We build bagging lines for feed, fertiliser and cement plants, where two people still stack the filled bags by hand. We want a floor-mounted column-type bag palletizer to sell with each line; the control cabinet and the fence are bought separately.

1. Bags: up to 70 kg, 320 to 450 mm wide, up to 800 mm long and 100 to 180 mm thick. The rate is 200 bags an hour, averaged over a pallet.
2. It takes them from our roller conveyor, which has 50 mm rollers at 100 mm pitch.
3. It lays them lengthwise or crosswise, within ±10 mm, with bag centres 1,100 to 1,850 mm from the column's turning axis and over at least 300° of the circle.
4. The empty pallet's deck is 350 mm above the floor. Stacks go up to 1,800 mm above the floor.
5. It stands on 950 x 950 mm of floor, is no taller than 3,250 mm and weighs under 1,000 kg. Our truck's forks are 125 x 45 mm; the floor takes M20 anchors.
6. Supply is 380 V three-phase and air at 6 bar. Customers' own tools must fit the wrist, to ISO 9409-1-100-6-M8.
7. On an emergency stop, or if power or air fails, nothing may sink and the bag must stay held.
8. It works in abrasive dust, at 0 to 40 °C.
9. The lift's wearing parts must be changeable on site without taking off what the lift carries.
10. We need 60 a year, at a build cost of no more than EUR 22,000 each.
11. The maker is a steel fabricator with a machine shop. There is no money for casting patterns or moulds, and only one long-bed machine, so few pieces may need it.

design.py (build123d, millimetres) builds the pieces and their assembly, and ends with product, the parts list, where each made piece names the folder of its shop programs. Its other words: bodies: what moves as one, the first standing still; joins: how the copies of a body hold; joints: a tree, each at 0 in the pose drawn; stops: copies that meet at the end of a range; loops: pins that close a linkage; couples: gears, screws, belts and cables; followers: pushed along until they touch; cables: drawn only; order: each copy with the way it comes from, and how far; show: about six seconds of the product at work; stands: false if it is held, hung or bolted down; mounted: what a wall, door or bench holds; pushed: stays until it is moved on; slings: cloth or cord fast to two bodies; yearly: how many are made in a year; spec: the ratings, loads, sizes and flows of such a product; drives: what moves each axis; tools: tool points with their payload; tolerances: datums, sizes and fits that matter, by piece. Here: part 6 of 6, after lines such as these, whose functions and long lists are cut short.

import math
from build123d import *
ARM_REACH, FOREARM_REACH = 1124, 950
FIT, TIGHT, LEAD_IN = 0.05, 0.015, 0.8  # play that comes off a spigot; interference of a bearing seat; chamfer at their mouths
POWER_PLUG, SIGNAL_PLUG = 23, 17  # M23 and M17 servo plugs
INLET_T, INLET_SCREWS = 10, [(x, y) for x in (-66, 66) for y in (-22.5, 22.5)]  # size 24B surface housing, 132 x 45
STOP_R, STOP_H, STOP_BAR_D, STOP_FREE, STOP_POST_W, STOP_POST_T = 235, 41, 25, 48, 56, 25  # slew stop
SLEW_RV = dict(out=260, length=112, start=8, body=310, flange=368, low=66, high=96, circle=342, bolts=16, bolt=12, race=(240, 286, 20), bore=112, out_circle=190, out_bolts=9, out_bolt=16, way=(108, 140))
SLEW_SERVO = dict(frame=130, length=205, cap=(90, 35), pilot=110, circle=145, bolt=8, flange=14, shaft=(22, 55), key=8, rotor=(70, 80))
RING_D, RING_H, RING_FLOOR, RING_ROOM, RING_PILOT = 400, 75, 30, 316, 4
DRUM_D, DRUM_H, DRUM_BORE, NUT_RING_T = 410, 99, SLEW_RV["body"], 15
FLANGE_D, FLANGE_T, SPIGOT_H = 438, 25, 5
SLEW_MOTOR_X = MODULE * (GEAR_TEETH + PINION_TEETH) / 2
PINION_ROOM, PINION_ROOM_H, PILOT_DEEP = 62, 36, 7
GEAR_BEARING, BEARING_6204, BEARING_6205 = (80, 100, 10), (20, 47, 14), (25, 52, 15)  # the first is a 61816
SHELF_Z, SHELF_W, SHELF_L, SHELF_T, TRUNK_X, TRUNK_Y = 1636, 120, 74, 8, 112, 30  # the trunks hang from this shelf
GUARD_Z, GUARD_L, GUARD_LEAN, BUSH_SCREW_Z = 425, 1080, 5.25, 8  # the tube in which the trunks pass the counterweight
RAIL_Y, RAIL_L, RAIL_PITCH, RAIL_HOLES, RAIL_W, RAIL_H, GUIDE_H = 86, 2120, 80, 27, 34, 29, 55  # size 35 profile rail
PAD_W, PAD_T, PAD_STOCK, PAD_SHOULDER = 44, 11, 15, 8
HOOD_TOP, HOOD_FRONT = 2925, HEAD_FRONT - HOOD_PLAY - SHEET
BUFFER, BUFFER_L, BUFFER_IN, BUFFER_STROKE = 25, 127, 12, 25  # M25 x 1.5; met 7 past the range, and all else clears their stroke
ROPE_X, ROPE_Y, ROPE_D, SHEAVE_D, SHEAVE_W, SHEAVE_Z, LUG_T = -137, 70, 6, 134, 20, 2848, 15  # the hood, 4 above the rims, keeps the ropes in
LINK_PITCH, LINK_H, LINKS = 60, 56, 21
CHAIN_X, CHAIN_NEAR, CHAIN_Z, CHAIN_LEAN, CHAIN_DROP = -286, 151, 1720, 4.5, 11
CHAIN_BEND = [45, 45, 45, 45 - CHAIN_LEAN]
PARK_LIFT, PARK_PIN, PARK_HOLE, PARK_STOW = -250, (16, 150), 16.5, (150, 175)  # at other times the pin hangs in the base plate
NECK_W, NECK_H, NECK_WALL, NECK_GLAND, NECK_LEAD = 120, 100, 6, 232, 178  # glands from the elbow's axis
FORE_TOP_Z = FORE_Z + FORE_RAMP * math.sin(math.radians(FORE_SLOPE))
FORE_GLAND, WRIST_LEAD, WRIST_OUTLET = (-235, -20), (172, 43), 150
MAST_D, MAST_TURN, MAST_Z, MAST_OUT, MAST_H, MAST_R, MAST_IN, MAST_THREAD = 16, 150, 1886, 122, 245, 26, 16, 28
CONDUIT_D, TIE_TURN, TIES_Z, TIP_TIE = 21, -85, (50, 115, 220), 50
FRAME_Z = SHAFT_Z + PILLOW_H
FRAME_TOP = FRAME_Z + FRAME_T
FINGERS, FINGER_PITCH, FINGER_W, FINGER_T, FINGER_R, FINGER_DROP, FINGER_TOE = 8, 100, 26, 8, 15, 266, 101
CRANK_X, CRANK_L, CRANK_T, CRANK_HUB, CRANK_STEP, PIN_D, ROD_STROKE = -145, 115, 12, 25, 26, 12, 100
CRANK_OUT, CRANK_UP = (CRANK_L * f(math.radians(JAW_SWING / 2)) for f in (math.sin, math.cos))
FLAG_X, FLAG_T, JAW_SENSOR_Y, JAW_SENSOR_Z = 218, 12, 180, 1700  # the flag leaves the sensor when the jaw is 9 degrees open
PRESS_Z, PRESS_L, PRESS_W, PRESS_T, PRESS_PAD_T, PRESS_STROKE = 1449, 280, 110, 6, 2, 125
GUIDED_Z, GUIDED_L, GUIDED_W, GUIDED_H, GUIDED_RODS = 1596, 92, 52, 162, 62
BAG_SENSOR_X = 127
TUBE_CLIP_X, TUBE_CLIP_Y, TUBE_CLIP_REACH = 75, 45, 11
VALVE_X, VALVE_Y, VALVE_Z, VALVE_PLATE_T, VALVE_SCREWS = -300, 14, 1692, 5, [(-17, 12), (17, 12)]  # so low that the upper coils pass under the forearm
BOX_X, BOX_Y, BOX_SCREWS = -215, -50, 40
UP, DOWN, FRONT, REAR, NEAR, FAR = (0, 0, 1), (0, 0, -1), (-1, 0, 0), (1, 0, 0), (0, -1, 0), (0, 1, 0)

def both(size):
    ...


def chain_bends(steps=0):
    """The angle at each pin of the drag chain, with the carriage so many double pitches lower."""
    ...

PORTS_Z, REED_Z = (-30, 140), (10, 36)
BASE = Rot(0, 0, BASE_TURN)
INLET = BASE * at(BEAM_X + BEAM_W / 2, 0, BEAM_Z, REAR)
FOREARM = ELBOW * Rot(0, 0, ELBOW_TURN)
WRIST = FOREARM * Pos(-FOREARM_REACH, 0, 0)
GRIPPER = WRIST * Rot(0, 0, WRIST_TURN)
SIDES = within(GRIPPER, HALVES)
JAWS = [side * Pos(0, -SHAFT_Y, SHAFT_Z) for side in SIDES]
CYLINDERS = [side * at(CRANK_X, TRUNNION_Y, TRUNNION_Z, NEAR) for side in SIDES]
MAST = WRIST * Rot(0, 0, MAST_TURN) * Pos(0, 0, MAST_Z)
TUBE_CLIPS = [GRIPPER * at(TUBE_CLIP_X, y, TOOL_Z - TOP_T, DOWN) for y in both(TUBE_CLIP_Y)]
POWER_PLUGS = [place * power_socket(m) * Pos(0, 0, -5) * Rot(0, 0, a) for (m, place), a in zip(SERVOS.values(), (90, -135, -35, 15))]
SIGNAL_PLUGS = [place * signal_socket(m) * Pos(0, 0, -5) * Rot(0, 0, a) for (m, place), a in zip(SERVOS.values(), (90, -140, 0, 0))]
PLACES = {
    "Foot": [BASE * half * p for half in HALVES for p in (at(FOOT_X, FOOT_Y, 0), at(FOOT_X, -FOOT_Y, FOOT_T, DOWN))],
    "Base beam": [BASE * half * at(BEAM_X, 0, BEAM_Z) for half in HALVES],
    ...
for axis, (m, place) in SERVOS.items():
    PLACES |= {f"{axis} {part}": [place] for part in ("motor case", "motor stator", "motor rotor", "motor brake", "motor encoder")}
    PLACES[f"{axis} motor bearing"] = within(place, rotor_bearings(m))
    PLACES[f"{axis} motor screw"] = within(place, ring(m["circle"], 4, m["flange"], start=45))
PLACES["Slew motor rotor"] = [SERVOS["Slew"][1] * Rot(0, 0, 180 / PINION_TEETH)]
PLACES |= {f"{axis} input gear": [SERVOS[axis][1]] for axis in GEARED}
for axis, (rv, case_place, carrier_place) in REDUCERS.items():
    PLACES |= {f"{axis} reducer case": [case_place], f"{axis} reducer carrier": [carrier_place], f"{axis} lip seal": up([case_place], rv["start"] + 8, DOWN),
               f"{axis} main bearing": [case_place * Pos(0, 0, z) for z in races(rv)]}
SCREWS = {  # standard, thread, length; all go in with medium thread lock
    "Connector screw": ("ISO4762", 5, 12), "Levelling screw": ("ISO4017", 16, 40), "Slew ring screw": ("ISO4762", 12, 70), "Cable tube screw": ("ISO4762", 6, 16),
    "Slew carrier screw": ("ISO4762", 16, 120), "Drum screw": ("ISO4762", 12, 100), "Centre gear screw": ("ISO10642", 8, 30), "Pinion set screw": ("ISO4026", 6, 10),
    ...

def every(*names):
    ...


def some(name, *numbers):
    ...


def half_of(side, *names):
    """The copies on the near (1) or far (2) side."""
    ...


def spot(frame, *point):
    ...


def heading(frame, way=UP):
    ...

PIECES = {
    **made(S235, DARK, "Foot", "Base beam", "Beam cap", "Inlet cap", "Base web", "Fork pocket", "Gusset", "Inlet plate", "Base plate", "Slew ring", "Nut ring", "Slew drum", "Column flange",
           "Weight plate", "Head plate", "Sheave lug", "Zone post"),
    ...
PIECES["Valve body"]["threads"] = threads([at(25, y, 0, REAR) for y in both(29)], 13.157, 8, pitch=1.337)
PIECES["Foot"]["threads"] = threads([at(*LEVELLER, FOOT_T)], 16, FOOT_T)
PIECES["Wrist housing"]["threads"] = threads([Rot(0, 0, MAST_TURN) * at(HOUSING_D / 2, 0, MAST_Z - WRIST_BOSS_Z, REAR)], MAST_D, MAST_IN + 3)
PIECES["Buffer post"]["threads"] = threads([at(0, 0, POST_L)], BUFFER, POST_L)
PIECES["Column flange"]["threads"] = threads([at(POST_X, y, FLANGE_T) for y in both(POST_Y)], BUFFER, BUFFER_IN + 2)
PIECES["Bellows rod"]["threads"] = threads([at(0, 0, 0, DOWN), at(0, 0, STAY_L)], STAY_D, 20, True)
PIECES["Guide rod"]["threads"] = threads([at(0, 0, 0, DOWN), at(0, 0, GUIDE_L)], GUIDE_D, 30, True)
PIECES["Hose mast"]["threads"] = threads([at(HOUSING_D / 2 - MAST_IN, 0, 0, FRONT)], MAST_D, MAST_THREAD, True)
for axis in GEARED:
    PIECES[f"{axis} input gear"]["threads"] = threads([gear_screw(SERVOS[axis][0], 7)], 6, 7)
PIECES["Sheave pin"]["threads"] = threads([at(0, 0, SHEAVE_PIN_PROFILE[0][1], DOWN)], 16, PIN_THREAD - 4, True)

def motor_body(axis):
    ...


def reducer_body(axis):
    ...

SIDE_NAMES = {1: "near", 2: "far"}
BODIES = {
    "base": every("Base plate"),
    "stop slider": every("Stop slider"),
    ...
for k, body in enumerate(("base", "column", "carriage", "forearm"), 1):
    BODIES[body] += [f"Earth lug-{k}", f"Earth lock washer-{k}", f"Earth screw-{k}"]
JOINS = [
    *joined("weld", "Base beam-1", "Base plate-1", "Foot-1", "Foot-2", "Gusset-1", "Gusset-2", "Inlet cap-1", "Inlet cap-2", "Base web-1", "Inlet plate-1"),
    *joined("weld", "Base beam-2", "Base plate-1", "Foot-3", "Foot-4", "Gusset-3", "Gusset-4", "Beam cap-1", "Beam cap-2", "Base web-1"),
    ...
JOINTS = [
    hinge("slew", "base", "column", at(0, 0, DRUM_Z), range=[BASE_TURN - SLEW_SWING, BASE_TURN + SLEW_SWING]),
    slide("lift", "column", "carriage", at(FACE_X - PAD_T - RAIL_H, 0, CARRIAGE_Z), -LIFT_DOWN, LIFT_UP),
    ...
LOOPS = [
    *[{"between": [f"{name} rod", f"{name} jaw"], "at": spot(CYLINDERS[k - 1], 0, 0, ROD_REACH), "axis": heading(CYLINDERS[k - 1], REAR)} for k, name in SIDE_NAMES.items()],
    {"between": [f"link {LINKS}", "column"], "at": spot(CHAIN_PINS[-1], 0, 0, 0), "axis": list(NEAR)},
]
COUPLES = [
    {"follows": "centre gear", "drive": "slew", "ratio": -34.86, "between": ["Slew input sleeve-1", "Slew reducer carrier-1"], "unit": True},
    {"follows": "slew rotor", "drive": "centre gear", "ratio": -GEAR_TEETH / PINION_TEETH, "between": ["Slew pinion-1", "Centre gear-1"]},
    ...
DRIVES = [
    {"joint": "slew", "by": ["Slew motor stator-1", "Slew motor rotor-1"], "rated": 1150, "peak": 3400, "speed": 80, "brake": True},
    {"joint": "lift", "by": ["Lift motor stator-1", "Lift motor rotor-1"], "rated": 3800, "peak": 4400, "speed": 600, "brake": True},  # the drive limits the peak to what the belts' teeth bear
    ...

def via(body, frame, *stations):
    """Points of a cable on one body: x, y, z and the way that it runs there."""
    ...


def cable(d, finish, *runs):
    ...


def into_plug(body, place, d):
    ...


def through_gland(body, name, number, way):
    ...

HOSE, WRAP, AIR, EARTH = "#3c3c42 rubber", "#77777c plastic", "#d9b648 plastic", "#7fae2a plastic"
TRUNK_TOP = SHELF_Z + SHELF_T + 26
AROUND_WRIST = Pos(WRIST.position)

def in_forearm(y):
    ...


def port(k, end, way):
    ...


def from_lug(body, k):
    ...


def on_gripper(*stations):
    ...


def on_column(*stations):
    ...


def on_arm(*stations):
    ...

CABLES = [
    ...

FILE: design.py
    cable(5, HOSE, on_arm((NECK_LEAD - ARM_REACH, 8, 1862, UP), (-985, -18, 1912, (-0.8, -0.5, 0.1)), (-1042, -50, 1965, UP)), into_plug("carriage", SIGNAL_PLUGS[2], SIGNAL_PLUG)),  # its encoder tail
    cable(28, HOSE, through_gland("carriage", "Large gland", 1, UP), on_arm((-895, -25, 1985, (-0.3, -0.3, 1)), (-980, -85, 2092, (-0.8, -0.4, 0.55)), (-1105, -145, 2127, (-1, -0.4, 0)), (-1208, -195, 2062, (-0.5, -0.2, -0.8)),
                                                                            (-1240, -212, 1940, DOWN), (-1229, -210, 1810, (0.15, 0, -1))), through_gland("forearm", "Large gland", 2, DOWN)),  # conduit over the elbow
    cable(9, HOSE, in_forearm(FORE_GLAND[1] + 7), via("forearm", WRIST, (250, WRIST_LEAD[1] - 5, FORE_TOP_Z - 15, FRONT)), through_gland("forearm", "Small gland", 3, UP),
          via("forearm", WRIST, (112, 92, 2004, (-1, 0.1, 0.2))), into_plug("forearm", POWER_PLUGS[3], POWER_PLUG)),  # wrist hybrid cable
    cable(5, HOSE, via("forearm", WRIST, (WRIST_LEAD[0], WRIST_LEAD[1] - 7.5, FORE_TOP_Z + 66, UP), (105, 62, 2020, (-1, 0, 0.2))), into_plug("forearm", SIGNAL_PLUGS[3], SIGNAL_PLUG)),  # its encoder tail

    cable(15, HOSE, in_forearm(FORE_GLAND[1] - 6), via("forearm", WRIST, (215, 0, FORE_TOP_Z, (-1, 0.3, 0))), through_gland("forearm", "Small gland", 4, UP)),  # gripper wires and air
    cable(CONDUIT_D, HOSE, through_gland("forearm", "Small gland", 4, UP), via("forearm", WRIST, (60, 152, 1864, (-1, -0.3, 0.05)), (-60, 98, 1878, (-1, -0.55, 0.35))),
          *[via("forearm", tie, ((MAST_D + CONDUIT_D) / 2, 0, 0, UP)) for tie in PLACES["Cable tie"]],
          via("forearm", AROUND_WRIST, (-180, -102, 2216, (-1, -0.6, 0)), (-240, -155, 2075, (-0.22, -0.25, -1))),
          via("gripper", AROUND_WRIST, (-299, -290, 1646, (0.05, -0.55, -1)), (-263, -375, 1506, (0.5, -0.5, -0.8)), (-184, -425, 1439, (1, -0.2, 0)), (-111, -412, 1495, (0.5, 0.3, 0.9)),
          (-71, -362, 1625, (0.15, 0.35, 1))), on_gripper((BOX_X, -160, FRAME_TOP + 62, FAR), (BOX_X, BOX_Y - 54, FRAME_TOP + 58, FAR))),  # conduit from the mast to the gripper
    *[cable(4, HOSE, on_gripper((BOX_X - 22, -60 + y / 4, start, FRONT), (-256, -50 + y / 4, bend, way), (-236, y - 22, VALVE_Z + 71 * side, FAR), (-254, y, VALVE_Z + 73 * side, FRONT)))
      for y in (-1, 34) for side, start, bend, way in ((-1, 1690, 1658, DOWN), (1, 1716, 1736, UP))],  # valve coils
    cable(4, HOSE, on_gripper((BOX_X + 22, -30, 1682, REAR), (-168, 10, 1680, FAR), (-145, 155, 1686, FAR), (-170, JAW_SENSOR_Y, JAW_SENSOR_Z, FRONT))),  # shut sensors
    cable(4, HOSE, on_gripper((BOX_X + 22, -50, 1682, REAR), (100, -52, 1678, REAR), (145, -155, 1686, NEAR), (170, -JAW_SENSOR_Y, JAW_SENSOR_Z, REAR))),
    cable(4, HOSE, on_gripper((BOX_X + 22, -42, 1688, REAR), (70, -40, 1688, REAR), (105, -20, 1655, DOWN)), via("press", GRIPPER, (BAG_SENSOR_X, -12, PRESS_Z + PRESS_T + 57, DOWN))),  # bag sensor
    cable(3, HOSE, on_gripper((BOX_X + 22, -34, 1700, REAR), (-175, 20, 1709, FAR), (-170, 71, 1709, FAR)), via("near barrel", CYLINDERS[0], (0, -31, REED_Z[1], DOWN))),  # reed switches: jaws open
    cable(3, HOSE, on_gripper((BOX_X + 22, -58, 1682, REAR), (20, -58, 1680, REAR), (110, -58, 1692, (1, -0.3, 0.3))), via("far barrel", CYLINDERS[1], (0, -31, REED_Z[1], DOWN))),
    cable(3, HOSE, on_gripper((BOX_X + 22, -24, 1690, REAR), (-GUIDED_L / 2, 0, 1682, REAR))),  # reed switch: press plate up
    cable(4, EARTH, from_lug("base", 0), via("base", INLET, (-2, 62, INLET_T + 7, (0, 1, 0.2)), (9, 80, INLET_T + 19, (1, 0, 0.9))), via("base", PLACES["Lead gland"][0], (3, 0, 26, DOWN), (3, 0, -10, DOWN))),  # earth wires
    cable(4, EARTH, from_lug("column", 1), on_column((152, -25, 805, (-0.6, -0.8, 0)), (146, -70, 850, UP), (112, -80, TRUNK_TOP, UP), (108, -58, TRUNK_TOP + 24, (-0.2, 1, 0)),
                                                     (TRUNK_X - 7.5, -TRUNK_Y - 6.7, TRUNK_TOP, DOWN))),
    cable(4, EARTH, from_lug("carriage", 2), via("carriage", PLACES["Small gland"][0], (42, -32, 48, (-0.7, 0.4, 0.6)), (9, 0, 26, DOWN))),
    cable(4, EARTH, from_lug("forearm", 3), via("forearm", PLACES["Small gland"][3], (-44, -32, 48, (0.7, 0.4, 0.6)), (-9, 0, 26, DOWN))),
    cable(8, AIR, on_gripper((-339, -1, 1708, FRONT), (-362, -28, 1702, NEAR), (-330, -62, 1716, (1, -0.3, 0.3)), (-215, -100, 1776, (1, -0.3, 0)), (-140, -150, 1768, (1, -0.7, -0.3)), (-20, -214, 1716, REAR)), port(2, 0, FRONT)),  # air: shut
    cable(8, AIR, on_gripper((-339, -1, 1676, FRONT), (-364, -30, 1680, NEAR), (-328, -68, 1704, (1, -0.3, 0.4)), (-215, -110, 1768, (1, -0.3, 0)), (-140, -162, 1762, (1, -0.7, -0.3)), (-20, -212, 1707, REAR),
                             (45, -130, 1730, FAR), (48, -50, 1750, FAR)), port(2, 1, FRONT)),  # air: open
    cable(8, AIR, port(2, 0, REAR), on_gripper((62, -135, 1758, FAR)), *[via("gripper", clip, (-TUBE_CLIP_REACH, 0, 5.2, NEAR)) for clip in TUBE_CLIPS],
          on_gripper((62, 125, 1758, FAR), (0, 186, 1756, FRONT)), port(1, 0, FRONT)),
    cable(8, AIR, port(2, 1, REAR), on_gripper((44, -33, 1752, FRONT), (-44, -33, 1752, FRONT)), port(1, 1, FRONT)),
    *[cable(6, AIR, on_gripper((-339, 34, z, FRONT), (-362, 58, z + 8, FAR), (-320, 84, 1725, (1, 0, 0.4)), (-205, 60, 1696 + x / 3, REAR), (-100, 30, 1690 + x / 3, (1, -0.6, 0)), (-62, -35, 1700, NEAR), (x - 24, -69, 1714, REAR),
                               (x, -GUIDED_W / 2 - 14, 1716, FAR))) for x, z in ((-14, 1676), (14, 1708))],  # air: press plate up; down
    cable(8, AIR, on_gripper((BOX_X - 10, BOX_Y + 32, VALVE_Z, (-0.5, 1, 0)), (-261, -1, VALVE_Z, FRONT))),  # air supply
    cable(6, AIR, on_gripper((BOX_X, -30, FRAME_TOP + 76, UP), (BOX_X - 5, 5, 1775, FAR), (BOX_X - 15, 36, 1742, DOWN), (-261, 34, VALVE_Z, FRONT))),
]


def put(copies, way=UP, travel=150):
    return {"put": every(copies) if isinstance(copies, str) and copies in PLACES else [copies] if isinstance(copies, str) else copies, "from": list(way), "travel": travel}


def place_of(copy):
    name, _, number = copy.rpartition("-")
    return PLACES[name][int(number) - 1]


def fit(*items, way=UP, travel=None):
    """Steps that bring copies in along their own axes, as screws, nuts and plugs go."""
    steps = []
    for item in items:
        copies, ways = put(item)["put"], {}
        for c in copies:
            ways.setdefault(tuple(heading(place_of(c), way)), []).append(c)
        reach = travel or SCREWS.get(copies[0].rpartition("-")[0], (0, 0, 30))[2] + 2
        steps += [put(group, direction, reach) for direction, group in ways.items()]
    return steps


def aside(name, first, *steps):
    return {"group": name, "steps": [{"put": put(first)["put"]}, *steps]}


def whole_motor(axis):
    return motor_body(axis) + every(f"{axis} motor rotor")


def whole_reducer(axis):
    return reducer_body(axis) + every(f"{axis} reducer carrier")


def bearing(k, name="Bearing"):
    return [f"{name} inner ring-{k}", f"{name} outer ring-{k}"]


def jaw_steps(k):
    frame, mine = JAWS[k - 1], lambda name: half_of(k, name)
    left, right, inward, outward = (heading(frame, way) for way in (FRONT, REAR, FAR, NEAR))
    pillows = [[mine("Pillow block housing")[n], mine("Pillow block inner ring")[n], *mine("Pillow set screw")[2 * n:2 * n + 2]] for n in (0, 1)]
    return [aside(f"jaw {k}", mine("Jaw shaft"), put(mine("Crank key"), outward, 20), put(mine("Jaw crank"), left), put(pillows[0], left), put(pillows[1], right), put(mine("Shaft key"), outward, 20),
                  put(mine("Jaw lever")[0], left), put(mine("Jaw lever")[1], right), put(mine("Sensor flag"), right), *fit(mine("Hub set screw")), put(mine("Rack bar"), inward),
                  *fit(mine("Upper bar screw"), mine("Lower bar screw"), mine("Lever pinch screw"), mine("Crank pinch screw"))),
            {"put": [f"@jaw {k}"], "from": heading(frame, (0, CRANK_OUT, -CRANK_UP)), "travel": 100}]


def cylinder_steps(k):
    left, right = (heading(SIDES[k - 1], way) for way in (FRONT, REAR))
    stands = [aside(f"stand {n}", f"Trunnion stand-{n}", put(f"Trunnion bush-{n}", left, 20)) for n in (2 * k - 1, 2 * k)]
    return [*stands, aside(f"cylinder {k}", half_of(k, "Cylinder barrel", "Reed switch", "Cylinder rod"), *fit(f"Reed band screw-{k}"),
                           put(f"@stand {2 * k - 1}", left, 30), put(f"@stand {2 * k}", right, 30)), put(f"@cylinder {k}")]


ALONG_FOREARM = heading(FOREARM, FRONT)
ORDER = [
    aside("base", "Base plate", put("Base beam", DOWN), put("Base web", DOWN, 200), *fit("Beam cap", "Inlet cap"), put("Foot", DOWN), *fit("Gusset", way=REAR, travel=150), put("Fork pocket-1", heading(BASE, NEAR)),
          put("Fork pocket-2", heading(BASE, FAR)), *fit("Inlet plate"), put("Stop post"), put("Zone post")),
    {"put": ["@base"]},
    *fit("Levelling nut", "Levelling screw", "Base connector", "Connector screw", some("Trunk gland", 1, 2), some("Trunk gland", 3, 4), "Lead gland-1", *every("Base grommet")),
    put("Slew buffer"), put("Stop slider"), *fit("Stop bar", travel=320), *fit("Stop bar screw"),
    aside("cable tube", "Cable tube", *fit("Cable bush-1"), *fit("Bush set screw-3", travel=25)),
    aside("slew ring", "Slew ring", put("@cable tube", DOWN, 250), *fit("Cable tube screw", "Slew grease plug-1")), put("@slew ring"), *fit("Slew ring screw"),
    aside("slew drive", whole_reducer("Slew") + every("Slew input sleeve"), put("Nut ring", DOWN), put("Slew drum"), *fit("Drum screw")), put("@slew drive", UP, 250), *fit("Slew carrier screw"),
    put("Centre gear"), *fit("Centre gear screw"), *fit("Slew zone switch", travel=60),
    aside("column", "Column tube", put("Column flange", DOWN), put("Head bar"), *fit("Rail pad", "Plain rail pad", "Eye boss"), put("Column lug", FAR),
          *[{"put": [c], "path": [[0, 0, 40], [300, 0, 0]]} for c in ("Harness shelf-1", *some("Trunk gland", 5, 6))], *fit("Lifting eye", *every("Lead grommet"))),
    put("@column"), *fit("Column screw"), {"put": ["Slew grease plug-2"], "path": [[0, 0, 30], [0, 150, 0]]},
    *[{"put": copies, "path": [[0, 0, 60], [300, 0, 0]]} for copies in (bearing(1, "Gear bearing"), ["Cable tube seal-1"], ["Cable bush-2"])],
    aside("idler axle", "Tension block", put("Idler pin", FRONT)), put("@idler axle", REAR, 350), put("Tension bar", FRONT), *fit("Tension lock screw"),
    aside("guard", "Trunk guard", put("Guard web", REAR), *fit(some("Cable bush", 3, 4), some("Bush set screw", 1, 2))),
    {"put": ["@guard"], "turn": {"at": [0, 0, GUARD_Z], "axis": list(NEAR), "angle": GUARD_LEAN}, "path": [[0, 0, 100], [-33, 0, 0], [0, 0, 2300]]}, *fit("Guard screw"),
    aside("idler", "Idler pulley", put(bearing(1, "Idler bearing"), REAR), put("Idler sleeve", FRONT), put(bearing(2, "Idler bearing"), FRONT)), put("@idler", FRONT), *fit("Idler washer", "Idler screw"),
    aside("slew motor", whole_motor("Slew"), put("Slew pinion", DOWN), *fit("Pinion set screw")), {"put": ["@slew motor"], "path": [[0, 0, 60], [300, 0, 0]]},
    {"put": every("Slew motor screw"), "path": [[0, 0, 265], [300, 0, 0]]},
    put("Rail", FRONT), *fit("Rail screw"), put(some("Guide block", 1, 3), UP, 1200), put(some("Guide block", 2, 4), UP, 1200),
    # From here until belts and ropes are on, the parking pin holds the carriage, and the counterweight stands on its tip
    put("Carriage plate", FRONT), *fit("Block screw", "Arm dowel"), put("Guide rod", UP, 2400),
    aside("counterweight", "Weight shoe-1", *[put(c) for c in every("Weight plate")], put("Weight shoe-2"), *fit("Tie rod", "Tie nut")), put("@counterweight", UP, 1700),
    aside("lift motor", whole_motor("Lift"), put("Lift input gear", FRONT), *fit("Input gear set screw-1")),
    aside("lift drive", every("Lift gearbox case", "Lift gearbox output"), put("@lift motor", REAR), *fit("Lift motor screw")), put("@lift drive", REAR, 350), *fit("Gearbox screw"),
    put("Drive pulley", FRONT), *fit("Pulley cap", "Pulley screw"),
    # The belts' ends are clamped in the anchor above the carriage; then it runs down behind the plate and is screwed to it
    aside("anchor", "Belt anchor", put("Belt clamp", FAR), *fit("Belt clamp screw")), {"put": ["@anchor"], "path": [[0, 0, 400], [-150, 0, 0]]},
    {"put": every("Lift belt"), "in_place": "threaded"}, *fit("Anchor screw", "Tension screw"),
    aside("rope end", "Carriage end-1", *fit("Rope screw", "Rope nut")), {"put": ["@rope end"], "path": [[0, 0, 15], [-150, 0, 0]]},
    put("Carriage end-2", FRONT), *fit("Carriage end screw"),
    put("Carriage side-1", NEAR), put("Carriage side-2", FAR), *fit("Carriage side screw", "Switch dog", "Dog screw"),
    *[aside(f"buffer {k}", f"Buffer-{k}", *fit(f"Buffer nut-{k}", way=DOWN)) for k in (1, 2, 3, 4)], *[{"put": [f"@buffer {k}"], "path": [[0, 0, BUFFER_IN + 2], [-40, 0, 0], [0, 0, 20], [-100, 0, 0]]} for k in (1, 2)],
    *[aside(f"sheave {k}", f"Rope sheave-{k}", put(bearing(k), way), put(f"Sheave pin-{k}", way), put(f"Spacer ring-{k}", back)) for k, way, back in ((1, NEAR, FAR), (2, FAR, NEAR))],
    aside("head", "Head plate", put("Sheave lug"), put("Buffer post", DOWN), put("@buffer 3", DOWN), put("@buffer 4", DOWN)), put("@head", UP, 200), *fit("Head screw", "Guide rod nut", "Large gland-3"),
    put("@sheave 1", NEAR), put("@sheave 2", FAR), *[{"put": [f"{name}-{k}"], "path": [[0, y, 0], [0, 0, 150]]} for name in ("Axle washer", "Axle nut") for k, y in ((1, 24), (2, -24))],
    # Each rope's socket passes up through the head plate, over its sheave and down to the counterweight, where it is reached through the hatch
    {"put": every("Rope adjuster"), "path": [[0, 0, 25], [-150, 0, 0]]}, *[{"put": [f"Rope socket-{k}"], "path": [[0, 0, -PARK_LIFT], [0, -y, 0], [300, 0, 0]]} for k, y in enumerate(both(ROPE_Y), 1)],
    put("Harness hatch", REAR), *fit("Hatch screw"),
    aside("far shell", "Far shell", put("Eye nut", NEAR)),
    aside("inner arm", "Arm neck", put("Tip rib", REAR, 200), put("Neck rib", REAR), put("Elbow housing", FRONT), put("Near shell", NEAR), put("Mid rib", FAR), put("@far shell", FAR), put("Arm flange", REAR),
          put("Arm lug", FAR), put("Elbow stop plate", FRONT), put("Elbow stop", DOWN), put("Elbow input seal", DOWN),
          *fit("Hub grease plug-1", "Hose eye", "Large gland-1", some("Small gland", 1, 2), some("Lead gland", 2, 3), "Zone gland")),
    put("@inner arm", FRONT), *fit(*every("Arm screw")),
    aside("forearm", "Elbow hub", put("Forearm root", ALONG_FOREARM), put("Forearm ramp", ALONG_FOREARM), put("Forearm tip", ALONG_FOREARM), put("Wrist housing", ALONG_FOREARM),
          *fit("Elbow lug", way=REAR), put("Wrist input seal", DOWN), put(whole_reducer("Elbow"), DOWN), put(whole_reducer("Wrist"), DOWN), *fit("Elbow case screw", "Wrist case screw"), put("Lid gasket", DOWN), put("Elbow lid", DOWN),
          *fit("Lid screw", "Grease nipple-1", "Hub grease plug-2", "Large gland-2", some("Small gland", 3, 4), "Elbow buffer"), *fit("Elbow buffer screw", travel=50)),
    put("@forearm", DOWN), *fit("Elbow carrier screw"), *fit("Elbow zone switch", travel=60),
    *[step for k, axis in ((2, "Elbow"), (3, "Wrist"))
      for step in (aside(f"{axis} motor", whole_motor(axis), put(f"{axis} input gear", DOWN), *fit(f"Input gear set screw-{k}")), put(f"@{axis} motor", UP, 250), *fit(f"{axis} motor screw", travel=220))],
    aside("mast", "Hose mast", put("Mast nut", heading(MAST, FRONT), 40)), put("@mast", heading(MAST, REAR), 40), *fit("Zero mark", "Hub mark", way=REAR), *fit("Mark screw"),
    put("Tool flange", DOWN), *fit("Wrist carrier screw", "Grease nipple-2"), put("Tool dowel", DOWN), put("Centring ring", DOWN),
    aside("gripper plate", "Gripper plate", *fit("Tube clip", "Tube clip screw"), put("Gripper pillar", DOWN), *fit("Pillar top screw")), put("@gripper plate", DOWN), *fit("Tool screw"),
    aside("press", every("Press cylinder body", "Press cylinder rods"), put("Press stand", heading(GRIPPER, FAR)), *fit("Press cylinder screw")),
    *[aside(f"valve {k}", half_of(k, "Valve body", "Valve coil"), *fit(half_of(k, "Silencer"))) for k in SIDE_NAMES],
    aside("valves", "Valve bracket", put("@valve 1", heading(GRIPPER, NEAR)), put("@valve 2", heading(GRIPPER, FAR)), *fit("Valve screw", "Valve nut")),
    aside("gripper", "Gripper frame", put("@press", UP, 250), put("Press plate", DOWN), put("Bag sensor", UP, 40), *fit("Press plate screw", "Bag sensor screw"), *cylinder_steps(1), *cylinder_steps(2),
          put("Press pad", DOWN), put("Sensor post"), *fit("Stand screw", "Shut sensor"), put("@valves"), put("Junction box"), *fit("Valve bracket screw", "Junction box screw"), *jaw_steps(1), *jaw_steps(2),
          {"put": every("Pillow washer"), "path": [[0, 0, -150], [800 * v for v in heading(GRIPPER, FRONT)]]}, *fit("Pillow screw", "Clevis pin"), *fit("Pin clip", way=FRONT),
          put("Finger", DOWN, 300), *[{"put": half_of(k, "Finger screw"), "path": [[22 * v for v in heading(JAWS[k - 1], FAR)], [FINGER_PITCH / 2 * v for v in heading(GRIPPER, FRONT)], [0, 0, -300]]} for k in SIDE_NAMES]),
    put("@gripper", DOWN), *fit("Pillar washer", "Pillar foot screw"),
    put("Near strip", NEAR), put("Far strip", FAR), *fit("Strip screw", "Lift proximity switch", "Switch screw", every("Arm connector", "Arm plug")), *fit("Arm connector screw", travel=120), *fit("Trunk gland-7"),
    *[{"put": [c], "path": [[0, -10, 0], [0, 0, 90], [0, 90, 0], [300, 0, 0]]} for c in ("Encoder plug-1", "Power plug-1")], *fit(*some("Encoder plug", 2, 3, 4), *some("Power plug", 2, 3, 4), travel=10),
    # The drag chain comes as one length and is bent into its U
    put("Drag chain moving end", FAR), put("Drag chain fixed end", FAR), *fit("Chain screw"), *[{"put": [c], "in_place": "opened"} for c in every("Drag chain link")],
    *fit(*every("Earth lug", "Earth lock washer", "Earth screw")), {"put": every("Cable tie"), "in_place": "tied"}, put("Lower bellows", FRONT), put("Upper bellows", FRONT),
    put("Bellows rod", UP, 2400), *fit("Bellows rod nut"), put("Drip rim", FRONT), *fit("Rim screw"), {"put": every("Parking pin"), "path": [[0, 0, PARK_PIN[1] + 2], [150, 150, 0]]},
    aside("hood", "Hood wrap", put("Hood side", NEAR), put("Plain hood side", FAR), *fit("Hood grommet")), put("@hood", UP, 250), *fit("Hood screw"), put("Rear cover", REAR), *fit("Cover screw"),
]


def lifted(steps):
    """The carriage so many double pitches lower, with the drag chain's bend rolled on to suit."""
    rolled = {f"link {k + 1}": now - drawn for k, (now, drawn) in enumerate(zip(chain_bends(steps), chain_bends())) if 0 < k < CHAIN_DROP + len(CHAIN_BEND)}
    return {"move": {"lift": -2 * LINK_PITCH * steps, **rolled}, "seconds": 0.2, "steady": True}


def jaws(opened):
    return {"near rod": -ROD_STROKE * opened, "far rod": -ROD_STROKE * opened, "press": PRESS_STROKE * opened}


SHOW = [
    {"move": {"slew": -25, "elbow": -45, "wrist": 40, **jaws(1)}, "seconds": 0.8}, *map(lifted, range(1, 8)), {"move": jaws(0), "seconds": 0.4}, *map(lifted, range(6, -1, -1)),
    {"move": {"slew": 60, "elbow": 20, "wrist": -90}, "seconds": 1.5}, {"move": jaws(1), "seconds": 0.4}, {"move": {"slew": 0, "elbow": 0, "wrist": 0, **jaws(0)}, "seconds": 1.1},
]

product = {
    "name": "Column bag palletizer robot, four axes",
    "yearly": 60,
    "pieces": PIECES, "bodies": BODIES, "joins": JOINS, "joints": JOINTS, "loops": LOOPS, "couples": COUPLES, "drives": DRIVES,
    # The bellows fold and stretch between two bodies, but never come taut
    "slings": [["Lower bellows-1", "column", "carriage"], ["Upper bellows-1", "column", "carriage"]],
    "followers": [{"joint": "slew stop", "between": ["Stop slider-1", "Nut ring-1"], "pushed": True}],
    "stops": [{"joint": "slew stop", "at": end, "between": ["Stop slider-1", buffer]} for end, buffer in zip(both(STOP_FREE), every("Slew buffer"))],
    # The payload is the bag alone; with the gripper the tool flange carries 113 kg. At the lift's 2 m/s2 that tilts the elbow's reducer with 1580 of its 1660 N m
    "tools": [{"on": "Gripper frame-1", "at": spot(WRIST, 0, 0, FRAME_Z), "payload_kg": 70}],
    "cables": CABLES, "order": ORDER, "show": SHOW,
    "tolerances": {
        "Slew drum": {"general": "ISO 2768-mK", "features": [{"at": [0, DRUM_BORE / 2, DRUM_H - 10], "size": "H7", "ra": 1.6}]},
        "Column flange": {"general": "ISO 2768-mK", "datums": [[0, FLANGE_D / 2 - 8, 0], [0, (DRUM_BORE - FIT) / 2, -SPIGOT_H / 2]],
                          "features": [{"at": [0, (DRUM_BORE - FIT) / 2, -SPIGOT_H / 2], "size": "h7", "ra": 1.6}, {"at": [0, GEAR_BEARING[1] / 2, 2], "size": "H7", "position": 0.04, "ra": 1.6},
                                       {"at": [SLEW_MOTOR_X, SLEW_SERVO["pilot"] / 2, FLANGE_T - PILOT_DEEP / 2], "size": "H7", "position": 0.05, "ra": 1.6}]},
        **{name: {"general": "ISO 2768-mK", "features": [{"at": [RAIL_PITCH / 2, 0, PAD_T], "place": 0.02}]} for name in ("Rail pad", "Plain rail pad")},
        "Slew ring": {"general": "ISO 2768-mK", "features": [{"at": [0, SLEW_RV["out"] / 2, RING_FLOOR - RING_PILOT / 2], "size": "H7", "ra": 1.6}]},
        "together": [["Carriage plate", "Arm flange"], ["Tool flange", "Gripper plate"]],
    },
    "stands": False, "mounted": every("Foot"),
    "spec": {"grams": 820000, "size": [None, None, HOOD_TOP], "volts": 380, "watts": 6750},
}
